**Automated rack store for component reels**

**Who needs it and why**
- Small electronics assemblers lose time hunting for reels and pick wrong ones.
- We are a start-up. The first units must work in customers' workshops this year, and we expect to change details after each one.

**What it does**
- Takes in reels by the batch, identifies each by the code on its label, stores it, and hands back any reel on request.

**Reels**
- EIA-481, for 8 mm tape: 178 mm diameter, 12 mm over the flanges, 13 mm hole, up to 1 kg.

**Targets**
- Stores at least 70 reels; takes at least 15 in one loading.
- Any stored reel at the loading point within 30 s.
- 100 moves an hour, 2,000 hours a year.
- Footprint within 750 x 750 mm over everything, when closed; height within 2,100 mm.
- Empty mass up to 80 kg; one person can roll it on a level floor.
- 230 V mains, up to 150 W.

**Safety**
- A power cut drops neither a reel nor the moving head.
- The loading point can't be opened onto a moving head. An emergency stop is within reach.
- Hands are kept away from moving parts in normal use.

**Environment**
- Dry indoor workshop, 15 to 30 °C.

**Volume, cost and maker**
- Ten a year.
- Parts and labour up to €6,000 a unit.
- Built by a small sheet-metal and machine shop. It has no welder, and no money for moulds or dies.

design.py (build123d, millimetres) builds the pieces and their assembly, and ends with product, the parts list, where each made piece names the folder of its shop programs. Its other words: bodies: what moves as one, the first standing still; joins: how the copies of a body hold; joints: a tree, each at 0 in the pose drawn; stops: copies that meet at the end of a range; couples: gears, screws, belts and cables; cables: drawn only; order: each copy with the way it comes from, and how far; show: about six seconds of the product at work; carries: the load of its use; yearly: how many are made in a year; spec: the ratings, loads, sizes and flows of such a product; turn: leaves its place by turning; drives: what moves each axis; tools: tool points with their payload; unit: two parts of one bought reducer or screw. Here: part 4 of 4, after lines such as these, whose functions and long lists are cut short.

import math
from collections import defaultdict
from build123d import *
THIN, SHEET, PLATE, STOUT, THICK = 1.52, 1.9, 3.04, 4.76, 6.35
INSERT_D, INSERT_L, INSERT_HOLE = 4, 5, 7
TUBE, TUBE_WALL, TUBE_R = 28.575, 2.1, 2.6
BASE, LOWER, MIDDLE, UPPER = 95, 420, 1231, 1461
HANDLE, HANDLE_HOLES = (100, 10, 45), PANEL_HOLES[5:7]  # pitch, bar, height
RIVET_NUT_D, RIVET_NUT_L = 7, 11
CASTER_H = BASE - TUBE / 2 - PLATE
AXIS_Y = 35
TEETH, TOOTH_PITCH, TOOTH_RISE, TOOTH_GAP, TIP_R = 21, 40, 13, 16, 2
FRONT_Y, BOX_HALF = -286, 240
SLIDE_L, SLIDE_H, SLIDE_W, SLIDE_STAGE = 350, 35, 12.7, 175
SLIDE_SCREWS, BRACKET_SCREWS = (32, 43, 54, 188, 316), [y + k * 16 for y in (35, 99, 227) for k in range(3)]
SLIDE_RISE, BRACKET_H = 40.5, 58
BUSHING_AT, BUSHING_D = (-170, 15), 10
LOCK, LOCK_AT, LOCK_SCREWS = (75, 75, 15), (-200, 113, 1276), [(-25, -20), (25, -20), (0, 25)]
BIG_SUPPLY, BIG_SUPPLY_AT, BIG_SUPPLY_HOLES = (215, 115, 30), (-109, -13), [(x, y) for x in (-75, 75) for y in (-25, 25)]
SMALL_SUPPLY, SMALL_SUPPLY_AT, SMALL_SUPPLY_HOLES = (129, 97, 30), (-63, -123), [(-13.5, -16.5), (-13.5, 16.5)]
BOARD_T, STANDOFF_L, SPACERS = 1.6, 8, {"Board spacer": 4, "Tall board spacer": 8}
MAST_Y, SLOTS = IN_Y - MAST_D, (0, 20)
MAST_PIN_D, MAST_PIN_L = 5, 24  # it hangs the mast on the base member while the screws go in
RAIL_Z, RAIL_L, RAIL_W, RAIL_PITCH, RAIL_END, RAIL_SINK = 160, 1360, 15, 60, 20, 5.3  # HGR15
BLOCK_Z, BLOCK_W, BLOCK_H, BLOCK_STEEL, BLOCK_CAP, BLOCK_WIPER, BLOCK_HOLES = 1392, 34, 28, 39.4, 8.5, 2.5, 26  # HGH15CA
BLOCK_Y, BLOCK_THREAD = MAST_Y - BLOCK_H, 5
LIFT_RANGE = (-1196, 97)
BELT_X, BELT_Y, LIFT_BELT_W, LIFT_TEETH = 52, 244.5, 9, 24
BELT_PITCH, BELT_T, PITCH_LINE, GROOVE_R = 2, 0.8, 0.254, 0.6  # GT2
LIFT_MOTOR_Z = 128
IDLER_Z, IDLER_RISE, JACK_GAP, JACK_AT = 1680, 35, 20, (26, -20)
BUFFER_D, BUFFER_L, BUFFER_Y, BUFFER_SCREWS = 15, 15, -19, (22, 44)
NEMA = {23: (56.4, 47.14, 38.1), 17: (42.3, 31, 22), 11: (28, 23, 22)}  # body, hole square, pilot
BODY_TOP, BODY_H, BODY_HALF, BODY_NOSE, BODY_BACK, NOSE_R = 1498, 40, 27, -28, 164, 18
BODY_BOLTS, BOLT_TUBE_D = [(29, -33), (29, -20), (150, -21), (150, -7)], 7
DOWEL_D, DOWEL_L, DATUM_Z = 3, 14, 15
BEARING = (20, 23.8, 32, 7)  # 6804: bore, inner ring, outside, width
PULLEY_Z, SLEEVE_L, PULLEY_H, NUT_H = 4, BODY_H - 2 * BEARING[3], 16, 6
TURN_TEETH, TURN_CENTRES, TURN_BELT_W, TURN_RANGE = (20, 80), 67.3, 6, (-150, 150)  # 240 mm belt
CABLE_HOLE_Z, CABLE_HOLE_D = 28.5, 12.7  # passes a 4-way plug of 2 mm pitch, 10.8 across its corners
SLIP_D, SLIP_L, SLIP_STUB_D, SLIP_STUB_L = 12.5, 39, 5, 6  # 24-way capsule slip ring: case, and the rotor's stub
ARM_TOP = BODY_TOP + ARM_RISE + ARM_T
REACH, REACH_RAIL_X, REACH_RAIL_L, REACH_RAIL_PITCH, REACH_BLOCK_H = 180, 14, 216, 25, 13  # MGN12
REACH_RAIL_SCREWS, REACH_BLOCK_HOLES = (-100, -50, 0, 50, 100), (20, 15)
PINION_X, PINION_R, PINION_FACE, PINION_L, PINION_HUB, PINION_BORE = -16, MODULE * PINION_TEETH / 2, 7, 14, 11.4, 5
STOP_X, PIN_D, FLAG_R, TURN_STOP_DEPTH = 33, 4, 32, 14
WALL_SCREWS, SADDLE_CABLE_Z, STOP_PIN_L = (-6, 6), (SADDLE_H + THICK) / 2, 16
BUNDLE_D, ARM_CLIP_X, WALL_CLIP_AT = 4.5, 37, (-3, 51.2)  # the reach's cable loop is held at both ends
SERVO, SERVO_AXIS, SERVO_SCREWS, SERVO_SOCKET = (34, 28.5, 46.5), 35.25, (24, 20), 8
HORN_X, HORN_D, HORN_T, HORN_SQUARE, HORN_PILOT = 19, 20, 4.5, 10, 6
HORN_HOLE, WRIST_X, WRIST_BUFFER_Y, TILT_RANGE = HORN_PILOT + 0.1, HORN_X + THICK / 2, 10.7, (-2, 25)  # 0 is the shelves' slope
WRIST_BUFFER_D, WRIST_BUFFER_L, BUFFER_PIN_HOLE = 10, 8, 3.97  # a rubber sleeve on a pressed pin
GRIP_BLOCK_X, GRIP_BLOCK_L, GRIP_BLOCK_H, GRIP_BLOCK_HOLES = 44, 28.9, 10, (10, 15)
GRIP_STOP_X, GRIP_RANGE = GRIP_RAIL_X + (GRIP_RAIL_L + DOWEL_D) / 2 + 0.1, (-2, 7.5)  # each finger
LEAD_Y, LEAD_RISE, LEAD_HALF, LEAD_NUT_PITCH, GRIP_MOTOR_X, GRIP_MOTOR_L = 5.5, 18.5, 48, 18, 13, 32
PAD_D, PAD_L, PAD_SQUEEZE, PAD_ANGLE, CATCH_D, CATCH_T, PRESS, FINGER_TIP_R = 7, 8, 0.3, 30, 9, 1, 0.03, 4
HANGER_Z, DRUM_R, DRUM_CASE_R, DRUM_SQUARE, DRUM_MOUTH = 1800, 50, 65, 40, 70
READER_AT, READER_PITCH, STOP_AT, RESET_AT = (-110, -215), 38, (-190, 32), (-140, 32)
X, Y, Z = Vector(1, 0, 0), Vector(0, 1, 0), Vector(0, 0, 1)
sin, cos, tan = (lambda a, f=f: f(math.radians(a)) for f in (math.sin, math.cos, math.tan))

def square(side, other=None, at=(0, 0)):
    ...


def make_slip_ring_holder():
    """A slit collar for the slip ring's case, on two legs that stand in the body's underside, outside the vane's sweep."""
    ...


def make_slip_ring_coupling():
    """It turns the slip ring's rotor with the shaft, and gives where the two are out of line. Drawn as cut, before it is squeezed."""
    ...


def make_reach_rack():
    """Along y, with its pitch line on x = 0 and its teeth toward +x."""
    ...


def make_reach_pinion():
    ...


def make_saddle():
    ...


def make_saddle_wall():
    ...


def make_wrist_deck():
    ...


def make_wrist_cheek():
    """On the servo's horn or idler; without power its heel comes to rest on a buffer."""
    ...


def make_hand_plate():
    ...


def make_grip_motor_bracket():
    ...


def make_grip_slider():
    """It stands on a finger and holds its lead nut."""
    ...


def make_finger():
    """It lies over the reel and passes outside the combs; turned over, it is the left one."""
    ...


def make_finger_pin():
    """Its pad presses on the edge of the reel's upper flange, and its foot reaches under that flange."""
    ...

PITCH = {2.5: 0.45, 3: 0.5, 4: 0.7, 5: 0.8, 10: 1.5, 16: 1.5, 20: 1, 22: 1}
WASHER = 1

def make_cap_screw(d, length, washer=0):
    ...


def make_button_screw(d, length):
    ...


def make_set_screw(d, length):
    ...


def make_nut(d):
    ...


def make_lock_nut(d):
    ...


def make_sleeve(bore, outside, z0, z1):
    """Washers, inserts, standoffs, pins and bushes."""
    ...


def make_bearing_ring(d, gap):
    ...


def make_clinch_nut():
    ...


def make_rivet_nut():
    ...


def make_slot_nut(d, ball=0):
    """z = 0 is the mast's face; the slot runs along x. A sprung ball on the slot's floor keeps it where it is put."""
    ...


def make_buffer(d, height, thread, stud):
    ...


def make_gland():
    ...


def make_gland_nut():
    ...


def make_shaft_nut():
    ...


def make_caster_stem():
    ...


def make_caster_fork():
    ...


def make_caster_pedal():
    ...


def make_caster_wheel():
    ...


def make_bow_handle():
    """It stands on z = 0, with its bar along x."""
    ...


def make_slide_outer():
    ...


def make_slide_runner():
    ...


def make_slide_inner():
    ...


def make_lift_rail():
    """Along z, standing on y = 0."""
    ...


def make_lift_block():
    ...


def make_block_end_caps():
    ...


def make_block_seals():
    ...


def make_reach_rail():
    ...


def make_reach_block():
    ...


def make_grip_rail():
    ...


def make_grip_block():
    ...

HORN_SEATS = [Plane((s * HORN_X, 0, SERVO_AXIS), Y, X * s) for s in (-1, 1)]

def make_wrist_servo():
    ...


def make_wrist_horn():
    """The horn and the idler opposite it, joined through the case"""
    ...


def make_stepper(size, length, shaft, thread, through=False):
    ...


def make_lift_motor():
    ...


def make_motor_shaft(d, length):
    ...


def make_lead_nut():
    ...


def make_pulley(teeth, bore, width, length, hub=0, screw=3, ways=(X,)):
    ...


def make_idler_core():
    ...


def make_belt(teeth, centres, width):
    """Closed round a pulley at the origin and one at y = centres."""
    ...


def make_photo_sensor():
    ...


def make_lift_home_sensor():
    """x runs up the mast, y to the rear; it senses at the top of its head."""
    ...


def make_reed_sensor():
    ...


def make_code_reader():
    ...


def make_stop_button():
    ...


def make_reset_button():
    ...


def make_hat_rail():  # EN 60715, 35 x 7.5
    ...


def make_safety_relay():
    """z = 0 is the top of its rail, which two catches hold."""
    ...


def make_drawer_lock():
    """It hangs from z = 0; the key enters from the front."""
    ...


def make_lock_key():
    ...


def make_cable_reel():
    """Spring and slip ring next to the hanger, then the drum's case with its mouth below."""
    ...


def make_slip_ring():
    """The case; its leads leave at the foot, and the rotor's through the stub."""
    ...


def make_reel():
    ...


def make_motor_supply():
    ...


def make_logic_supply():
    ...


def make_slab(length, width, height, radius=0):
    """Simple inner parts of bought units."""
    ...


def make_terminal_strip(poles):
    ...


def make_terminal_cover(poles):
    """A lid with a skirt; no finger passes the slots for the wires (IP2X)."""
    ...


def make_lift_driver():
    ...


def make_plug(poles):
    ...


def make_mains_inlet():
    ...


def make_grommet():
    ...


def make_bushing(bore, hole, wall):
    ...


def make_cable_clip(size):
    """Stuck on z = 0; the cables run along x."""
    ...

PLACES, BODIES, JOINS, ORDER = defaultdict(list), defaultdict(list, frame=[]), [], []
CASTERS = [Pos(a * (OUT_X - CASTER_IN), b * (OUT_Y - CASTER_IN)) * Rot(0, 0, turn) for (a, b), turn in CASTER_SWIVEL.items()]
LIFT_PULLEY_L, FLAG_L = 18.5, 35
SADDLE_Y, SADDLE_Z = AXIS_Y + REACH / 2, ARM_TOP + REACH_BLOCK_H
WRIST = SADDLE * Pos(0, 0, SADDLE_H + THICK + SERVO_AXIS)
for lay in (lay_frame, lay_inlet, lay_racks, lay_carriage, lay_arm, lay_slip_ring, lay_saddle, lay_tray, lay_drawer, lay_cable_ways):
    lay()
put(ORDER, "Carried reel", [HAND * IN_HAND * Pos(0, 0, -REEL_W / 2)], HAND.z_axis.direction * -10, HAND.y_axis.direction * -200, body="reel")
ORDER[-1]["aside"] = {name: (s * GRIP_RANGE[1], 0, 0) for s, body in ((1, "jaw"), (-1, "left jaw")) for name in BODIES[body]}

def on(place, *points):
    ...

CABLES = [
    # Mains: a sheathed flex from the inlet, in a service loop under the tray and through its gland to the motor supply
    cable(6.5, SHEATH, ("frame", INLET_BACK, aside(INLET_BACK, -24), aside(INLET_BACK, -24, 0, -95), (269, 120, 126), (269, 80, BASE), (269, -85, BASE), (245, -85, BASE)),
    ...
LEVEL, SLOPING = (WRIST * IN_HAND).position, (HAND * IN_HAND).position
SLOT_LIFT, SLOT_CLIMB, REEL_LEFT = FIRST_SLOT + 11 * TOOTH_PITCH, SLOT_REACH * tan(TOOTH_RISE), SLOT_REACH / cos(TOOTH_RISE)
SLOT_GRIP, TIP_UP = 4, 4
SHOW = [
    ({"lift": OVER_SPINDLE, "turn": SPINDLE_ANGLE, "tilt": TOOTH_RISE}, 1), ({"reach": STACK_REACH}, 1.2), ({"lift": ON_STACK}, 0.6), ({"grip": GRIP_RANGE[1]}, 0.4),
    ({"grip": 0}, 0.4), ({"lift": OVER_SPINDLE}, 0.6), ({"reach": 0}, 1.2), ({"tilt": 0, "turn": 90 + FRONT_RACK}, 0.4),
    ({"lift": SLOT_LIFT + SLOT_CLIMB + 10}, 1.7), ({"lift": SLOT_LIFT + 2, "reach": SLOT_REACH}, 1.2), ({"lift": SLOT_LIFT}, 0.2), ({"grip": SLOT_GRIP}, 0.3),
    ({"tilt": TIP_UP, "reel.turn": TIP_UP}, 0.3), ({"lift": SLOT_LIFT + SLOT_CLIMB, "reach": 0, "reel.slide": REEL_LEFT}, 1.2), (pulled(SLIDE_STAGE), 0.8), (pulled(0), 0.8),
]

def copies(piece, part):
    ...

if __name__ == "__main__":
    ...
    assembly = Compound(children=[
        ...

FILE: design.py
        *copies("Reach rack", make_reach_rack()),  # Reach rack
        *copies("Reach pinion", make_reach_pinion()),  # Reach pinion
        *copies("Saddle", make_saddle()),  # Saddle
        *copies("Saddle wall", make_saddle_wall()),  # Saddle wall
        *copies("Wrist deck", make_wrist_deck()),  # Wrist deck
        *copies("Wrist cheek", make_wrist_cheek()),  # Wrist cheek
        *copies("Hand plate", make_hand_plate()),  # Hand plate
        *copies("Grip motor bracket", make_grip_motor_bracket()),  # Grip motor bracket
        *copies("Grip slider", make_grip_slider()),  # Grip slider
        *copies("Finger", make_finger()),  # Finger
        *copies("Finger pin", make_finger_pin()),  # Finger pin
        *copies("Slip ring holder", make_slip_ring_holder()),  # Slip ring holder
        *copies("Slip ring coupling", make_slip_ring_coupling()),  # Slip ring coupling
        *copies("Caster stem", make_caster_stem()),  # Caster stem
        *copies("Caster fork", make_caster_fork()),  # Caster fork
        *copies("Caster pedal", make_caster_pedal()),  # Caster pedal
        *copies("Caster wheel", make_caster_wheel()),  # Caster wheel
        *copies("Bow handle", make_bow_handle()),  # Bow handle
        *copies("Slide outer", make_slide_outer()),  # Slide outer
        *copies("Slide runner", make_slide_runner()),  # Slide runner
        *copies("Slide inner", make_slide_inner()),  # Slide inner
        *copies("Lift rail", make_lift_rail()),  # Lift rail
        *copies("Lift block", make_lift_block()),  # Lift block
        *copies("Block end caps", make_block_end_caps()),  # Block end caps
        *copies("Block seals", make_block_seals()),  # Block seals
        *copies("Lift motor", make_lift_motor()),  # Lift motor
        *copies("Lift motor shaft", make_motor_shaft(8, 21)),  # Lift motor shaft
        *copies("Lift motor plug", make_plug(4)),  # Lift motor plug
        *copies("Lift pulley", make_pulley(LIFT_TEETH, 8, LIFT_BELT_W, LIFT_PULLEY_L, 18, 4, (X, Y))),  # Lift pulley
        *copies("Idler core", make_idler_core()),  # Idler core
        *copies("Idler pulley", make_pulley(LIFT_TEETH, 9.06, LIFT_BELT_W, LIFT_BELT_W + 3)),  # Idler pulley
        *copies("Lift belt", make_belt((LIFT_TEETH, LIFT_TEETH), IDLER_Z - LIFT_MOTOR_Z, LIFT_BELT_W)),  # Lift belt
        *copies("Lift buffer", make_buffer(BUFFER_D, BUFFER_L, 4, 10)),  # Lift buffer
        *copies("Lift home sensor", make_lift_home_sensor()),  # Lift home sensor
        *copies("Park switch", make_lift_home_sensor()),  # Park switch
        *copies("Bearing inner ring", make_bearing_ring(BEARING[0], 0)),  # Bearing inner ring
        *copies("Bearing outer ring", make_bearing_ring(BEARING[2], 0.05)),  # Bearing outer ring
        *copies("Shaft nut", make_shaft_nut()),  # Shaft nut
        *copies("Slip ring", make_slip_ring()),  # Slip ring
        *copies("Slip ring rotor", make_sleeve(0, SLIP_STUB_D, SLIP_L / 2, SLIP_L + SLIP_STUB_L)),  # Slip ring rotor
        *copies("Turn motor", make_stepper(17, 40, 5, 3)),  # Turn motor
        *copies("Turn motor shaft", make_motor_shaft(5, 24)),  # Turn motor shaft
        *copies("Turn motor pulley", make_pulley(TURN_TEETH[0], 5, TURN_BELT_W, PULLEY_H, 15)),  # Turn motor pulley
        *copies("Turn pulley", make_pulley(TURN_TEETH[1], BEARING[0], TURN_BELT_W, PULLEY_H, 32)),  # Turn pulley
        *copies("Turn belt", make_belt(TURN_TEETH[::-1], TURN_CENTRES, TURN_BELT_W)),  # Turn belt
        *copies("Reach rail", make_reach_rail()),  # Reach rail
        *copies("Reach block", make_reach_block()),  # Reach block
        *copies("Reach motor", make_stepper(11, 51, 5, 2.5)),  # Reach motor
        *copies("Reach motor shaft", make_motor_shaft(5, 18)),  # Reach motor shaft
        *copies("Reach buffer", make_buffer(8, 8, 3, 5)),  # Reach buffer
        *copies("Flag pin", make_sleeve(0, PIN_D, 0, FLAG_L)),  # Flag pin
        *copies("Turn stop pin", make_sleeve(0, PIN_D, 0, FLAG_L)),  # Turn stop pin
        *copies("Bolt tube", make_sleeve(4.4, BOLT_TUBE_D, 0, 2 * BODY_HALF)),  # Bolt tube
        *copies("Stop pin", make_sleeve(0, PIN_D, 0, STOP_PIN_L)),  # Stop pin
        *copies("Dowel pin", make_sleeve(0, DOWEL_D, 0, DOWEL_L)),  # Dowel pin
        *copies("Mast pin", make_sleeve(0, MAST_PIN_D, 0, MAST_PIN_L)),  # Mast pin
        *copies("Wrist servo", make_wrist_servo()),  # Wrist servo
        *copies("Wrist horn", make_wrist_horn()),  # Wrist horn
        *copies("Wrist buffer", make_sleeve(PIN_D, WRIST_BUFFER_D, 0, WRIST_BUFFER_L)),  # Wrist buffer
        *copies("Grip motor", make_stepper(11, GRIP_MOTOR_L, 5, 2.5, through=True)),  # Grip motor
        *copies("Grip lead screw", make_sleeve(0, 5, -LEAD_HALF, LEAD_HALF)),  # Grip lead screw
        *copies("Lead nut", make_lead_nut()),  # Lead nut
        *copies("Grip rail", make_grip_rail()),  # Grip rail
        *copies("Grip block", make_grip_block()),  # Grip block
        *copies("Finger pad", make_sleeve(PIN_D + PRESS, PAD_D, 0, PAD_L)),  # Finger pad
        *copies("Home sensor", make_photo_sensor()),  # Home sensor
        *copies("Reel sensor", make_photo_sensor()),  # Reel sensor
        *copies("Drawer sensor", make_reed_sensor()),  # Drawer sensor
        *copies("Magnet", make_sleeve(0, 10, 0, 3)),  # Magnet
        *copies("Code reader", make_code_reader()),  # Code reader
        *copies("Stop button", make_stop_button()),  # Stop button
        *copies("Reset button", make_reset_button()),  # Reset button
        *copies("Stop button nut", make_sleeve(22, 29, 0, 6)),  # Stop button nut
        *copies("Safety relay", make_safety_relay()),  # Safety relay
        *copies("Hat rail", make_hat_rail()),  # Hat rail
        *copies("Drawer lock", make_drawer_lock()),  # Drawer lock
        *copies("Lock key", make_lock_key()),  # Lock key
        *copies("Cable reel", make_cable_reel()),  # Cable reel
        *copies("Motor supply", make_motor_supply()),  # Motor supply
        *copies("Motor supply core", make_slab(190, 106, 20)),  # Motor supply core
        *copies("Motor supply terminals", make_terminal_strip(9)),  # Motor supply terminals
        *copies("Motor supply cover", make_terminal_cover(9)),  # Motor supply cover
        *copies("Logic supply", make_logic_supply()),  # Logic supply
        *copies("Logic supply core", make_slab(106, 90, 8)),  # Logic supply core
        *copies("Logic supply transformer", make_slab(36, 40, 14, 8)),  # Logic supply transformer
        *copies("Logic supply terminals", make_terminal_strip(7)),  # Logic supply terminals
        *copies("Logic supply cover", make_terminal_cover(7)),  # Logic supply cover
        *copies("Lift driver", make_lift_driver()),  # Lift driver
        *copies("Lift driver plug", make_plug(6)),  # Lift driver plug
        *copies("Mains inlet", make_mains_inlet()),  # Mains inlet
        *copies("Grommet", make_grommet()),  # Grommet
        *copies("Bushing", make_bushing(6, BUSHING_D, SHEET)),  # Bushing
        *copies("Saddle grommet", make_bushing(BUNDLE_D, CABLE_HOLE_D, PLATE)),  # Saddle grommet
        *copies("Shaft bushing", make_sleeve(CABLE_HOLE_D - 1, CABLE_HOLE_D, -6.5, 0)),  # Shaft bushing
        *copies("Loom clip", make_cable_clip(24)),  # Loom clip
        *copies("Cable clip", make_cable_clip(14)),  # Cable clip
        *copies("Cable gland", make_gland()),  # Cable gland
        *copies("Gland nut", make_gland_nut()),  # Gland nut
        *copies("Blue reel", make_reel()),  # Blue reel
        *copies("Pale reel", make_reel()),  # Pale reel
        *copies("Carried reel", make_reel()),  # Carried reel
        *copies("Frame screw", make_cap_screw(5, 12, 10)),  # Frame screw
        *copies("Wide washer screw", make_cap_screw(5, 12, 15)),  # Wide washer screw
        *copies("Mast screw", make_cap_screw(5, 8, 9)),  # Mast screw
        *copies("Idler screw", make_cap_screw(5, 35, 10)),  # Idler screw
        *copies("Washer screw M4x5", make_cap_screw(4, 5, 9)),  # Washer screw M4x5
        *copies("Washer screw M4x8", make_cap_screw(4, 8, 8)),  # Washer screw M4x8
        *copies("Washer screw M4x12", make_cap_screw(4, 12, 9)),  # Washer screw M4x12
        *copies("Washer screw M3x5", make_cap_screw(3, 5, 7)),  # Washer screw M3x5
        *copies("Washer screw M3x10", make_cap_screw(3, 10, 7)),  # Washer screw M3x10
        *copies("Washer screw M3x30", make_cap_screw(3, 30, 7)),  # Washer screw M3x30
        *copies("Screw M2.5x5", make_cap_screw(2.5, 5)),  # Screw M2.5x5
        *copies("Screw M2.5x10", make_cap_screw(2.5, 10)),  # Screw M2.5x10
        *copies("Screw M3x6", make_cap_screw(3, 6)),  # Screw M3x6
        *copies("Screw M3x8", make_cap_screw(3, 8)),  # Screw M3x8
        *copies("Screw M3x10", make_cap_screw(3, 10)),  # Screw M3x10
        *copies("Screw M3x12", make_cap_screw(3, 12)),  # Screw M3x12
        *copies("Screw M3x14", make_cap_screw(3, 14)),  # Screw M3x14
        *copies("Screw M4x8", make_cap_screw(4, 8)),  # Screw M4x8
        *copies("Screw M4x10", make_cap_screw(4, 10)),  # Screw M4x10
        *copies("Screw M4x12", make_cap_screw(4, 12)),  # Screw M4x12
        *copies("Screw M4x14", make_cap_screw(4, 14)),  # Screw M4x14
        *copies("Screw M4x75", make_cap_screw(4, 75)),  # Screw M4x75
        *copies("Earth stud", make_cap_screw(4, 12)),  # Earth stud
        *copies("Frame earth stud", make_cap_screw(5, 12)),  # Frame earth stud
        *copies("Button screw M4x6", make_button_screw(4, 6)),  # Button screw M4x6
        *copies("Button screw M4x8", make_button_screw(4, 8)),  # Button screw M4x8
        *copies("Button screw M4x10", make_button_screw(4, 10)),  # Button screw M4x10
        *copies("Button screw M4x16", make_button_screw(4, 16)),  # Button screw M4x16
        *copies("Button screw M5x12", make_button_screw(5, 12)),  # Button screw M5x12
        *copies("Button screw M3x6", make_button_screw(3, 6)),  # Button screw M3x6
        *copies("Button screw M3x8", make_button_screw(3, 8)),  # Button screw M3x8
        *copies("Button screw M3x10", make_button_screw(3, 10)),  # Button screw M3x10
        *copies("Button screw M3x12", make_button_screw(3, 12)),  # Button screw M3x12
        *copies("Set screw M3x3", make_set_screw(3, 3)),  # Set screw M3x3
        *copies("Set screw M3x5", make_set_screw(3, 5)),  # Set screw M3x5
        *copies("Set screw M4x5", make_set_screw(4, 5)),  # Set screw M4x5
        *copies("Nut M3", make_nut(3)),  # Nut M3
        *copies("Nut M4", make_nut(4)),  # Nut M4
        *copies("Lock nut M4", make_lock_nut(4)),  # Lock nut M4
        *copies("Lock nut M5", make_lock_nut(5)),  # Lock nut M5
        *copies("Lock nut M10", make_lock_nut(10)),  # Lock nut M10
        *copies("Slot nut M4", make_slot_nut(4)),  # Slot nut M4
        *copies("Slot nut M5", make_slot_nut(5, ball=3)),  # Slot nut M5
        *copies("Rivet nut", make_rivet_nut()),  # Rivet nut
        *copies("Insert M3", make_sleeve(3, INSERT_D, -INSERT_L, 0)),  # Insert M3
        *copies("Standoff", make_sleeve(3, 4.2, 0, STANDOFF_L)),  # Standoff
        *copies("Clinch nut", make_clinch_nut()),  # Clinch nut
        *copies("Board spacer", make_sleeve(3.2, 6, 0, SPACERS["Board spacer"])),  # Board spacer
        *copies("Tall board spacer", make_sleeve(3.2, 6, 0, SPACERS["Tall board spacer"])),  # Tall board spacer
    ])

STEEL, ALUMINIUM = "mild steel S235", "aluminium 6061-T6"
BLACK, ZINC, PRINTED, DARK, GREEN, PCB, RUBBER = "#2e2b31 paint", "zinc steel", "#d8d8d2 plastic", "#161617 plastic", "#6fb585 plastic", "#1f6b45 plastic", "black rubber"
CASTER = "twin-wheel swivel castor 50 mm with brake, M10 stem, 100 kg"
SLIDE = "three-part telescopic ball slide 35 x 350, with hold-in detent"
BLOCK = "guide block HGH15CA"
IDLER = "GT2 idler pulley, 24 teeth, with two sealed ball bearings and spacer"
LIFT_MOTOR = "NEMA 23 stepper motor 57 x 76, 1.9 N m, 2.8 A, with 24 V spring-applied brake 2 N m"
TURN_MOTOR = "NEMA 17 stepper motor 42 x 40, 0.42 N m, 1.2 A"
REACH_MOTOR = "NEMA 11 stepper motor 28 x 51, 0.14 N m, 0.67 A"
WRIST_SERVO = "bus servo 46.5 x 28.5 x 34, 24 V, RS-485, 1.5 N m rated, 4.4 N m stall, with absolute encoder, horn and idler"
GRIP_MOTOR = "NEMA 11 stepper motor 28 x 32, 0.06 N m, 0.67 A, with right and left hand lead screw Tr5 x 1 and two flanged nuts"
SAFETY_RELAY = "safety relay 24 V 4 W, two channels, monitored reset, 2 instant and 2 delayed force-guided contacts 6 A"
DRAWER_LOCK = "guard locking switch, spring locked, 24 V 0.11 A to release, 2 NC contacts, 500 N"
CABLE_REEL = "spring cable reel, 2 m of 4 x 0.5 mm2, with gold slip ring 24 V 5 A"
SLIP_RING = "capsule slip ring 12.5 x 39, 24 ways of 1.5 A, gold on gold, with flying leads"
MOTOR_SUPPLY = "enclosed power supply LRS-350-24, 230 V to 24 V 14.6 A, with terminal cover"
LOGIC_SUPPLY = "enclosed power supply LRS-100-5, 230 V to 5 V 18 A, with terminal cover"
LIFT_DRIVER = "stepper driver DM542, 24 V 4.2 A, with alarm and brake outputs"
REEL = "component reel 178 x 12, EIA-481"


def made(folder, material, finish):
    return {"folder": folder, "material": material, "finish": finish}


def bought(name, finish, grams, *threads, **more):
    return {"bought": name, "finish": finish, "grams": grams, "threads": list(threads), **more}


def thread(d, start, end, male=False):
    return {"male": male, "d": d, "pitch": PITCH[d], "from": start, "to": end}


def hub_thread(bore, hub, length, d=3, way=X):
    return thread(d, *[tuple(way * size / 2 + Z * (length - 3.5)) for size in (hub, bore)])


def motor_threads(size, d):
    return [thread(d, (x, y, 0), (x, y, -4.5)) for x, y in square(NEMA[size][1])]


def washer_screw(d, length, washer):
    return {"bought": f"socket cap screw M{d}x{length} with captive {washer} mm washer, ISO 10644", "finish": ZINC, "threads": [thread(d, (0, 0, 0), (0, 0, WASHER - length), male=True)]}


def joint(name, kind, on, moves, place, axis, **more):
    return {"name": name, "type": kind, "on": on, "moves": moves, "at": tuple(place), "axis": tuple(axis), **more}


def telescope(name, ring):
    """Each slide's middle runner goes half of the way."""
    left, right, z = f"{name} runner left", f"{name} runner right", ring + TUBE / 2 + SLIDE_RISE
    stage = lambda body, on, x, **more: joint(body, "slide", on, body, (x, FRONT_Y, z), -Y, range=(0, SLIDE_STAGE), **more)
    return [stage(left, "frame", -BOX_HALF), stage(name, left, 0), stage(right, "frame", BOX_HALF, after={left: SLIDE_STAGE})]


product = {
    "name": "Automated rack storage robot for component reels",
    "yearly": 10,
    # Screws without a lock nut are ordered with a nylon locking patch (DIN 267-28), which the standard names leave out
    "pieces": {
        "Post": made("post", STEEL, BLACK),
        "Front member": made("front_member", STEEL, BLACK),
        "Shelf member": made("shelf_member", STEEL, BLACK),
        "Rear member": made("rear_member", STEEL, BLACK),
        "Side member": made("side_member", STEEL, BLACK),
        "Slide member": made("slide_member", STEEL, BLACK),
        "Front left gusset": made("front_left_gusset", STEEL, BLACK),
        "Front right gusset": made("front_right_gusset", STEEL, BLACK),
        "Rear left gusset": made("rear_left_gusset", STEEL, BLACK),
        "Rear right gusset": made("rear_right_gusset", STEEL, BLACK),
        "Caster plate": made("caster_plate", STEEL, BLACK),
        "Anchor lug": made("anchor_lug", STEEL, BLACK),
        "Rack upright": made("rack_upright", STEEL, BLACK),
        "Comb": made("comb", STEEL, BLACK),
        "Left slide bracket": made("left_slide_bracket", STEEL, BLACK),
        "Right slide bracket": made("right_slide_bracket", STEEL, BLACK),
        "Drawer": made("drawer", STEEL, BLACK),
        "Drawer beam": made("drawer_beam", STEEL, BLACK),
        "Lock bracket": made("lock_bracket", STEEL, BLACK),
        "Spindle": made("spindle", "stainless steel 303", "stainless steel"),
        "Reel seat": made("reel_seat", ALUMINIUM, "aluminium"),
        "Sensor shelf": made("sensor_shelf", STEEL, BLACK),
        "Tray": made("tray", STEEL, BLACK),
        "Inlet plate": made("inlet_plate", STEEL, BLACK),
        "Reader bracket": made("reader_bracket", STEEL, BLACK),
        "Controller board": made("controller_board", "FR4", PCB),
        "Relay board": made("relay_board", "FR4", DARK),
        "Sensor board": made("sensor_board", "FR4", PCB),
        "Head board": made("head_board", "FR4", PCB),
        "Mast": made("mast", "aluminium 6063-T6", "aluminium"),
        "Motor plate": made("motor_plate", STEEL, BLACK),
        "Stop bracket": made("stop_bracket", STEEL, BLACK),
        "Idler plate": made("idler_plate", STEEL, BLACK),
        "Tension bracket": made("tension_bracket", STEEL, BLACK),
        "Cable hanger": made("cable_hanger", STEEL, BLACK),
        "Left bracket cheek": made("left_bracket_cheek", STEEL, ZINC),
        "Right bracket cheek": made("right_bracket_cheek", STEEL, ZINC),
        "Manipulator body": made("manipulator_body", "ABS", PRINTED),
        "Turn deck": made("turn_deck", ALUMINIUM, "aluminium"),
        "Bearing housing": made("bearing_housing", ALUMINIUM, "aluminium"),
        "Belt arm": made("belt_arm", STEEL, ZINC),
        "Belt clamp": made("belt_clamp", ALUMINIUM, "aluminium"),
        "Cable bracket": made("cable_bracket", STEEL, ZINC),
        "Turn shaft": made("turn_shaft", ALUMINIUM, "aluminium"),
        "Spacer ring": made("spacer_ring", ALUMINIUM, "aluminium"),
        "Spacer sleeve": made("spacer_sleeve", ALUMINIUM, "aluminium"),
        "Turn vane": made("turn_vane", STEEL, ZINC),
        "Arm plate": made("arm_plate", ALUMINIUM, "aluminium"),
        "Reach rack": made("reach_rack", "steel C45", "blackened steel"),
        "Reach pinion": made("reach_pinion", "brass C360", "brass"),
        "Saddle": made("saddle", ALUMINIUM, "aluminium"),
        "Saddle wall": made("saddle_wall", ALUMINIUM, "aluminium"),
        "Wrist deck": made("wrist_deck", ALUMINIUM, "aluminium"),
        "Wrist cheek": made("wrist_cheek", ALUMINIUM, "aluminium"),
        "Hand plate": made("hand_plate", ALUMINIUM, "aluminium"),
        "Grip motor bracket": made("grip_motor_bracket", "aluminium 5052-H32", "aluminium"),
        "Grip slider": made("grip_slider", "ABS", PRINTED),
        "Finger": made("finger", ALUMINIUM, "aluminium"),
        "Finger pin": made("finger_pin", "stainless steel 303", "stainless steel"),
        "Slip ring holder": made("slip_ring_holder", "ABS", PRINTED),
        "Slip ring coupling": made("slip_ring_coupling", "rubber EPDM", RUBBER),
        "Caster stem": bought(CASTER, ZINC, 45, thread(10, (0, 0, CASTER_H), (0, 0, CASTER_H + 16), male=True)),
        "Caster fork": bought(CASTER, ZINC, 110),
        "Caster pedal": bought(CASTER, "#38383a plastic", 10),
        "Caster wheel": bought(CASTER, "#8d8d94 plastic", 65),
        "Bow handle": bought("bow handle 45 high, two M5 threads 100 apart", "aluminium", 50, *[thread(5, (s * HANDLE[0] / 2, 0, 0), (s * HANDLE[0] / 2, 0, 12)) for s in (-1, 1)]),
        "Slide outer": bought(SLIDE, ZINC, 150),
        "Slide runner": bought(SLIDE, ZINC, 130),
        "Slide inner": bought(SLIDE, ZINC, 80, *[thread(4, (0, y, 0), (3, y, 0)) for y in SLIDE_SCREWS]),
        "Lift rail": bought("profile rail HGR15, 1360 long", "steel", 1970),
        "Lift block": bought(BLOCK, "steel", 164, *[thread(4, (x, BLOCK_H, z), (x, BLOCK_H - BLOCK_THREAD, z)) for x, z in square(BLOCK_HOLES)]),
        "Block end caps": bought(BLOCK, "#2f6b52 plastic", 12),
        "Block seals": bought(BLOCK, "#a3242c plastic", 4),
        "Lift motor": bought(LIFT_MOTOR, DARK, 1470),
        "Lift motor shaft": bought(LIFT_MOTOR, "steel", 16),
        "Lift motor plug": bought(LIFT_MOTOR, GREEN, 8),
        "Lift pulley": bought("GT2 pulley, 24 teeth, 8 mm bore, for 9 mm belt", "aluminium", 8, *[hub_thread(8, 18, LIFT_PULLEY_L, 4, way) for way in (X, Y)]),
        "Idler core": bought(IDLER, "steel", 7),
        "Idler pulley": bought(IDLER, "aluminium", 5),
        "Lift belt": bought("toothed belt GT2, 9 mm wide, 3152 long, glass cords", RUBBER, 40, material="rubber CR"),
        "Lift buffer": bought("rubber buffer 15 x 15 with M4 stud", RUBBER, 4, thread(4, (0, 0, 0), (0, 0, -10), male=True)),
        "Lift home sensor": bought("inductive home switch, flat, range 4 mm, 5 V NPN", DARK, 18),
        "Park switch": bought("inductive switch, flat, range 4 mm, 24 V PNP 0.2 A, normally open", DARK, 18),
        "Bearing inner ring": {"bought": "BEARING 6804"},
        "Bearing outer ring": {"bought": "BEARING 6804"},
        "Shaft nut": bought("self-locking shaft nut KM4, M20 x 1", ZINC, 19, thread(20, (0, 0, 0), (0, 0, -NUT_H))),
        "Slip ring": bought(SLIP_RING, DARK, 12),
        "Slip ring rotor": bought(SLIP_RING, DARK, 2),
        "Turn motor": bought(TURN_MOTOR, DARK, 275, *motor_threads(17, 3)),
        "Turn motor shaft": bought(TURN_MOTOR, "steel", 7),
        "Turn motor pulley": bought("GT2 pulley, 20 teeth, 5 mm bore", "aluminium", 6, hub_thread(5, 15, PULLEY_H)),
        "Turn pulley": bought("GT2 pulley, 80 teeth, 20 mm bore", "aluminium", 50, hub_thread(BEARING[0], 32, PULLEY_H)),
        "Turn belt": bought("toothed belt GT2, 6 mm wide, 240 long", RUBBER, 3, material="rubber CR"),
        "Reach rail": bought("profile rail MGN12, 216 long", "steel", 140),
        "Reach block": bought("guide block MGN12C", "steel", 34, *[thread(3, (x, y, REACH_BLOCK_H), (x, y, REACH_BLOCK_H - 4)) for x, y in square(*REACH_BLOCK_HOLES)]),
        "Reach motor": bought(REACH_MOTOR, DARK, 190, *motor_threads(11, 2.5)),
        "Reach motor shaft": bought(REACH_MOTOR, "steel", 6),
        "Reach buffer": bought("rubber buffer 8 x 8 with M3 stud", RUBBER, 1, thread(3, (0, 0, 0), (0, 0, -5), male=True)),
        "Flag pin": {"bought": "ISO2338 4x35"},
        "Turn stop pin": {"bought": "ISO2338 4x35"},
        "Bolt tube": bought("steel spacer tube 4.4 x 7 x 54", ZINC, 9.5),
        "Stop pin": {"bought": "ISO2338 4x16"},
        "Dowel pin": {"bought": "ISO2338 3x14"},
        "Mast pin": {"bought": "ISO2338 5x24"},
        "Wrist servo": bought(WRIST_SERVO, DARK, 90, *[thread(2.5, (x, y, 0), (x, y, 4.5)) for x, y in square(*SERVO_SCREWS)]),

        "Wrist horn": bought(WRIST_SERVO, "aluminium", 12, *[thread(3, *on(Location(seat), (x, y, 0), (x, y, -HORN_T))) for seat in HORN_SEATS for x, y in square(HORN_SQUARE)]),
        "Wrist buffer": bought("rubber tube 4 x 10, 70 Shore A, cut 8 long", RUBBER, 0.7, material="rubber NBR"),
        "Grip motor": bought(GRIP_MOTOR, DARK, 105, *motor_threads(11, 2.5)),
        "Grip lead screw": bought(GRIP_MOTOR, "stainless steel", 11),
        "Lead nut": bought(GRIP_MOTOR, "brass", 9),
        "Grip rail": bought("profile rail MGN9, 40 long", "steel", 15),
        "Grip block": bought("guide block MGN9C", "steel", 16, *[thread(3, (x, y, GRIP_BLOCK_H), (x, y, GRIP_BLOCK_H - 3.2)) for x, y in square(*GRIP_BLOCK_HOLES)]),
        "Finger pad": bought("rubber tube 4 x 7, cut 8 long", RUBBER, 0.3, material="rubber NBR"),
        "Home sensor": bought("reflective optical home switch, 1 to 5 mm, 5 V NPN", DARK, 3),
        "Reel sensor": bought("convergent photoelectric sensor, 2 to 15 mm, 5 V NPN", DARK, 3),
        "Drawer sensor": bought("reed switch in brass housing, 24 V 0.5 A", "brass", 8),
        "Magnet": {"bought": "MAGNET 10x3"},
        "Code reader": bought("fixed 2D code reader, 5 V 1 W, serial", DARK, 45, *[thread(3, (s * READER_PITCH / 2, 0, 0), (s * READER_PITCH / 2, 0, 6)) for s in (-1, 1)]),
        "Stop button": bought("emergency stop button 22 mm, latching, 2 NC 24 V 3 A", "#c0281e plastic", 40, thread(22, (0, 0, 0), (0, 0, -14), male=True)),
        "Reset button": bought("push button 22 mm, NO 24 V 3 A", "#274a8c plastic", 25, thread(22, (0, 0, 0), (0, 0, -14), male=True)),
        "Stop button nut": bought("ring nut M22 x 1", DARK, 3, thread(22, (0, 0, 0), (0, 0, 6))),
        "Safety relay": bought(SAFETY_RELAY, "#d8b820 plastic", 235, material="PC"),
        "Hat rail": bought("top-hat rail 35 x 7.5, 54 long", ZINC, 18),
        "Drawer lock": bought(DRAWER_LOCK, DARK, 200, *[thread(4, (x, y, 0), (x, y, -11)) for x, y in LOCK_SCREWS]),
        "Lock key": bought("straight key for guard locking switch", "stainless steel", 12),
        "Cable reel": bought(CABLE_REEL, DARK, 850, *[thread(4, (x, y, 0), (x, y, 8)) for x, y in square(DRUM_SQUARE)]),
        "Motor supply": bought(MOTOR_SUPPLY, "aluminium", 330, *[thread(4, (x, y, 0), (x, y, 5.5)) for x, y in BIG_SUPPLY_HOLES]),
        "Motor supply core": bought(MOTOR_SUPPLY, DARK, 400),
        "Motor supply terminals": bought(MOTOR_SUPPLY, DARK, 30),
        "Motor supply cover": bought(MOTOR_SUPPLY, "clear", 2),
        "Logic supply": bought(LOGIC_SUPPLY, "aluminium", 130, *[thread(3, (x, y, 0), (x, y, 5.5)) for x, y in SMALL_SUPPLY_HOLES]),
        "Logic supply core": bought(LOGIC_SUPPLY, "#2a2420 plastic", 110),
        "Logic supply transformer": bought(LOGIC_SUPPLY, "#e6e2a8 plastic", 80),
        "Logic supply terminals": bought(LOGIC_SUPPLY, DARK, 20),
        "Logic supply cover": bought(LOGIC_SUPPLY, "clear", 1.5),
        "Lift driver": bought(LIFT_DRIVER, DARK, 270),
        "Lift driver plug": bought(LIFT_DRIVER, GREEN, 10),
        "Mains inlet": bought("IEC C14 mains inlet with switch and 4 A fuse, 250 V, closed terminal box with cord grip", DARK, 50),
        "Grommet": bought("rectangular edge grommet 28 x 26", RUBBER, 1, material="rubber"),
        "Bushing": bought("rubber grommet 6 x 10", RUBBER, 0.4, material="rubber"),
        "Saddle grommet": bought("split rubber strain-relief grommet 4.5 x 12.7", RUBBER, 0.8, material="rubber"),
        "Shaft bushing": bought("rubber cable sleeve 12.7 x 6.5", RUBBER, 0.2, material="rubber"),
        "Loom clip": bought("self-adhesive cable clamp, 21 mm", DARK, 2, material="PA6"),
        "Cable clip": bought("self-adhesive cable clamp, 11 mm", DARK, 1, material="PA6"),
        "Cable gland": {"bought": "GLAND M16"},
        "Gland nut": bought("gland lock nut M16 x 1.5", DARK, 1, thread(16, (0, 0, 0), (0, 0, 4.5))),
        "Blue reel": bought(REEL, "#1c3f94 plastic", 120, material="PS", prop=True),
        "Pale reel": bought(REEL, "#c9c2bb plastic", 120, material="PS", prop=True),
        "Carried reel": bought(REEL, "#1c3f94 plastic", 120, material="PS", prop=True),
        "Frame screw": washer_screw(5, 12, 10),
        "Wide washer screw": washer_screw(5, 12, 15),
        "Mast screw": washer_screw(5, 8, 9),
        "Idler screw": washer_screw(5, 35, 10),
        "Washer screw M4x5": washer_screw(4, 5, 9),
        "Washer screw M4x8": washer_screw(4, 8, 8),
        "Washer screw M4x12": washer_screw(4, 12, 9),
        "Washer screw M3x5": washer_screw(3, 5, 7),
        "Washer screw M3x10": washer_screw(3, 10, 7),
        "Washer screw M3x30": washer_screw(3, 30, 7),
        "Screw M2.5x5": {"bought": "ISO4762 M2.5x5", "finish": ZINC},
        "Screw M2.5x10": {"bought": "ISO4762 M2.5x10", "finish": ZINC},
        "Screw M3x6": {"bought": "ISO4762 M3x6", "finish": ZINC},
        "Screw M3x8": {"bought": "ISO4762 M3x8", "finish": ZINC},
        "Screw M3x10": {"bought": "ISO4762 M3x10", "finish": ZINC},
        "Screw M3x12": {"bought": "ISO4762 M3x12", "finish": ZINC},
        "Screw M3x14": {"bought": "ISO4762 M3x14", "finish": ZINC},
        "Screw M4x8": {"bought": "ISO4762 M4x8", "finish": ZINC},
        "Screw M4x10": {"bought": "ISO4762 M4x10", "finish": ZINC},
        "Screw M4x12": {"bought": "ISO4762 M4x12", "finish": ZINC},
        "Screw M4x14": {"bought": "ISO4762 M4x14", "finish": ZINC},
        "Screw M4x75": {"bought": "ISO4762 M4x75", "finish": ZINC},
        "Earth stud": {"bought": "ISO4762 M4x12", "finish": ZINC},
        "Frame earth stud": {"bought": "ISO4762 M5x12", "finish": ZINC},
        "Button screw M4x6": {"bought": "ISO7380 M4x6", "finish": ZINC},
        "Button screw M4x8": {"bought": "ISO7380 M4x8", "finish": ZINC},
        "Button screw M4x10": {"bought": "ISO7380 M4x10", "finish": ZINC},
        "Button screw M4x16": {"bought": "ISO7380 M4x16", "finish": ZINC},
        "Button screw M5x12": {"bought": "ISO7380 M5x12", "finish": ZINC},
        "Button screw M3x6": {"bought": "ISO7380 M3x6", "finish": ZINC},
        "Button screw M3x8": {"bought": "ISO7380 M3x8", "finish": ZINC},
        "Button screw M3x10": {"bought": "ISO7380 M3x10", "finish": ZINC},
        "Button screw M3x12": {"bought": "ISO7380 M3x12", "finish": ZINC},
        "Set screw M3x3": {"bought": "ISO4026 M3x3"},
        "Set screw M3x5": {"bought": "ISO4026 M3x5"},
        "Set screw M4x5": {"bought": "ISO4026 M4x5"},
        "Nut M3": {"bought": "ISO4032 M3"},
        "Nut M4": {"bought": "ISO4032 M4"},
        "Lock nut M4": {"bought": "ISO10511 M4"},
        "Lock nut M5": {"bought": "ISO7040 M5"},
        "Lock nut M10": {"bought": "ISO7040 M10"},
        "Slot nut M4": bought("sliding T-nut M4 for slot 6", ZINC, 2, thread(4, (0, 0, -0.6), (0, 0, -4.9))),
        "Slot nut M5": bought("T-nut M5 with spring ball, for slot 6", ZINC, 2, thread(5, (0, 0, -0.6), (0, 0, -4.9))),
        "Rivet nut": bought("flush knurled blind nut M5, steel", ZINC, 1.5, thread(5, (0, 0, 0), (0, 0, -RIVET_NUT_L))),
        "Insert M3": {"bought": "INSERT M3x5"},
        "Standoff": {"bought": "STANDOFF M3x8"},
        "Clinch nut": {"bought": "CLINCH M4"},
        "Board spacer": bought("nylon spacer 3.2 x 6 x 4", "white plastic", 0.1, material="PA6"),
        "Tall board spacer": bought("nylon spacer 3.2 x 6 x 8", "white plastic", 0.2, material="PA6"),
    },
    "bodies": dict(BODIES),
    "joins": JOINS,
    "joints": [
        joint("lift", "slide", "frame", "carriage", (0, MAST_Y - RAIL_W, BLOCK_Z), Z, range=LIFT_RANGE),
        joint("turn", "hinge", "carriage", "arm", (0, AXIS_Y, BODY_TOP - BODY_H / 2), Z, range=TURN_RANGE),
        joint("reach", "slide", "arm", "saddle", (REACH_RAIL_X, SADDLE_Y, ARM_TOP + 8), -Y, range=(0, REACH)),
        joint("tilt", "hinge", "saddle", "hand", WRIST.position, -X, range=TILT_RANGE),
        joint("grip", "slide", "hand", "jaw", PLACES["Grip block"][0].position, X, range=GRIP_RANGE),
        joint("left grip", "slide", "hand", "left jaw", PLACES["Grip block"][1].position, -X, range=GRIP_RANGE),
        joint("lift motor", "hinge", "frame", "lift pulley", (BELT_X, BELT_Y, LIFT_MOTOR_Z), Y),
        joint("lift idler", "hinge", "frame", "idler", (BELT_X, BELT_Y, IDLER_Z), Y),
        joint("turn motor", "hinge", "carriage", "turn rotor", (0, AXIS_Y + TURN_CENTRES, BODY_TOP), Z),
        joint("reach motor", "hinge", "saddle", "pinion", (PINION_X, SADDLE_Y, SADDLE_Z), Z),
        joint("grip motor", "hinge", "hand", "grip screw", PLACES["Grip lead screw"][0].position, X),
        joint("reel", "turn-slide", "hand", "reel", WRIST.position, (0, -cos(TOOTH_RISE + TIP_UP), -sin(TOOTH_RISE + TIP_UP)), about=tuple(X),
              range={"slide": (0, REEL_LEFT), "turn": (0, TIP_UP)}, after={"grip": SLOT_GRIP, "reel.turn": TIP_UP}, comes_out=True, holds_by=["Finger pad-1", "Carried reel-1"]),
        *telescope("tray", BASE),
        *telescope("drawer", MIDDLE),
        *[joint(f"caster swivel {k}", "hinge", "frame", f"caster fork {k}", place.position + Z * (CASTER_H - 9), Z) for k, place in enumerate(CASTERS, 1)],
        *[joint(f"caster wheel {k}", "hinge", f"caster fork {k}", f"caster wheel {k}", place.position, place.z_axis.direction) for k, place in enumerate(PLACES["Caster wheel"], 1)],
    ],
    "couples": [
        {"follows": "lift motor", "drive": "lift", "between": ["Lift pulley-1", "Belt clamp-1"], "belt": "Lift belt-1", "ratio": 360 / (LIFT_TEETH * BELT_PITCH)},
        {"follows": "lift idler", "drive": "lift motor", "between": ["Idler pulley-1", "Lift pulley-1"], "belt": "Lift belt-1"},
        {"follows": "turn motor", "drive": "turn", "between": ["Turn motor pulley-1", "Turn pulley-1"], "belt": "Turn belt-1"},
        {"follows": "reach motor", "drive": "reach", "ratio": -math.degrees(1 / PINION_R), "between": ["Reach pinion-1", "Reach rack-1"]},
        {"follows": "grip motor", "drive": "grip", "ratio": -360, "between": ["Grip lead screw-1", "Lead nut-1"], "unit": True},
        {"follows": "left grip", "drive": "grip motor", "ratio": -1 / 360, "between": ["Lead nut-2", "Grip lead screw-1"], "unit": True},
    ],
    "stops": [{"joint": "lift", "at": end, "between": ["Block seals-1", f"Lift buffer-{k}"]} for k, end in enumerate(LIFT_RANGE, 1)],
    "drives": [
        {"joint": "lift", "by": ["Lift motor-1", "Lift motor shaft-1"], "rated": 120, "peak": 160, "speed": 300, "brake": True},
        {"joint": "turn", "by": ["Turn motor-1", "Turn motor shaft-1"], "rated": 1.2, "peak": 1.6, "speed": 90},
        {"joint": "reach", "by": ["Reach motor-1", "Reach motor shaft-1"], "rated": 15, "peak": 20, "speed": 150},
        # In a jam the wrist gives way at 40 N on the reel, and its encoder stops the lift.
        {"joint": "tilt", "by": ["Wrist servo-1", "Wrist horn-1"], "rated": 1.5, "peak": 4.4, "speed": 90},
        # The screw's force is shared by the two fingers.
        {"joint": "grip", "by": ["Grip motor-1", "Grip lead screw-1"], "rated": 50, "peak": 80, "speed": 20},
    ],
    "tools": [{"on": "Finger-1", "at": tuple(SLOPING), "payload_kg": 1}],
    "carries": [{"on": [f"Comb-{k}", f"Comb-{k + 1}"], "newtons": 200} for k in (1, 3, 5, 7)] + [{"on": ["Reel seat-1", "Reel seat-2"], "newtons": 180}],  # reels of 1 kg: 20 in a rack, 9 on a spindle
    # 230 V 4 A: fused, switched inlet on the frame, 3 x 0.75 mm2 to both supplies; earth to studs on the inlet's plate, on the frame and in the tray.
    # 24 V 14.6 A: motor supply to the relay board (5 A fuse), and by 4 x 0.75 mm2 to the safety relay and back.
    # The stop button and the drawer lock lie in both of its channels. After a stop, an unlocked drawer or a power cut, only the reset button closes it; the axes then home.
    # Its instant contact feeds the brake and the controller's run input. Its delayed one (0.1 s) feeds, through a soft start, the lift driver and the head (3 A fuse).
    # 5 V 18 A: logic supply by 1.5 mm2 to the controller (1 A fuse), and on to the sensor board, the code reader and the lift home switch.
    # 5 V 0.5 A: converter on the head board, for its processor, its drivers' logic and the head's four sensors.
    # Lift motor 2.8 A: lift driver, 4 x 0.75 mm2. Brake 0.2 A: MOSFET on the relay board, 2 x 0.25 mm2. Lift home switch: controller, 3 x 0.14 mm2.
    # The head has 4 x 0.5 mm2 over the cable reel: 24 V and an RS-485 pair to the head board and the wrist servo (0.7 A rated, 2 A at stall).
    # Turn motor 1.2 A, reach and grip motors 0.67 A: three TMC2209 on the head board, at 30% of that current when they stand still.
    # Turn, reach and grip home switches and the reel sensor: head board. Each motor and sensor of the head has a plug of its own, of 2 mm pitch and four ways at most.
    # Drawer sensor, code reader and the lock's coil (0.11 A, a MOSFET on the controller, only with the head parked): sensor board, 6 x 0.25 mm2.
    # The coil gets its 24 V through the park switch, 3 x 0.14 mm2 from the lock, whose own cable also brings the switch's 0 V.
    # Earth wires are green and yellow, with ring lugs and toothed washers on bare metal; the mains cord and the computer's USB lead are left off
    # All that goes to the arm crosses the turn on a slip ring in the shaft's foot, 1.5 A a way: reach and grip motors 4 ways each, wrist servo 2 a pole and 2 for RS-485, three sensors 3 each.
    # The rotor's leads are spliced to high-flex cores inside the shaft. The cores run in braided sleeves; each bundle is drawn as one cable
    "cables": CABLES,
    "order": ORDER,
    "show": [{"move": move, "seconds": seconds} for move, seconds in SHOW],
    "spec": {"grams": 65000, "size": [650, 636, 1880], "volts": 230, "watts": 150, "mates": [["Motor plate-1", "NEMA 23"]]},
}
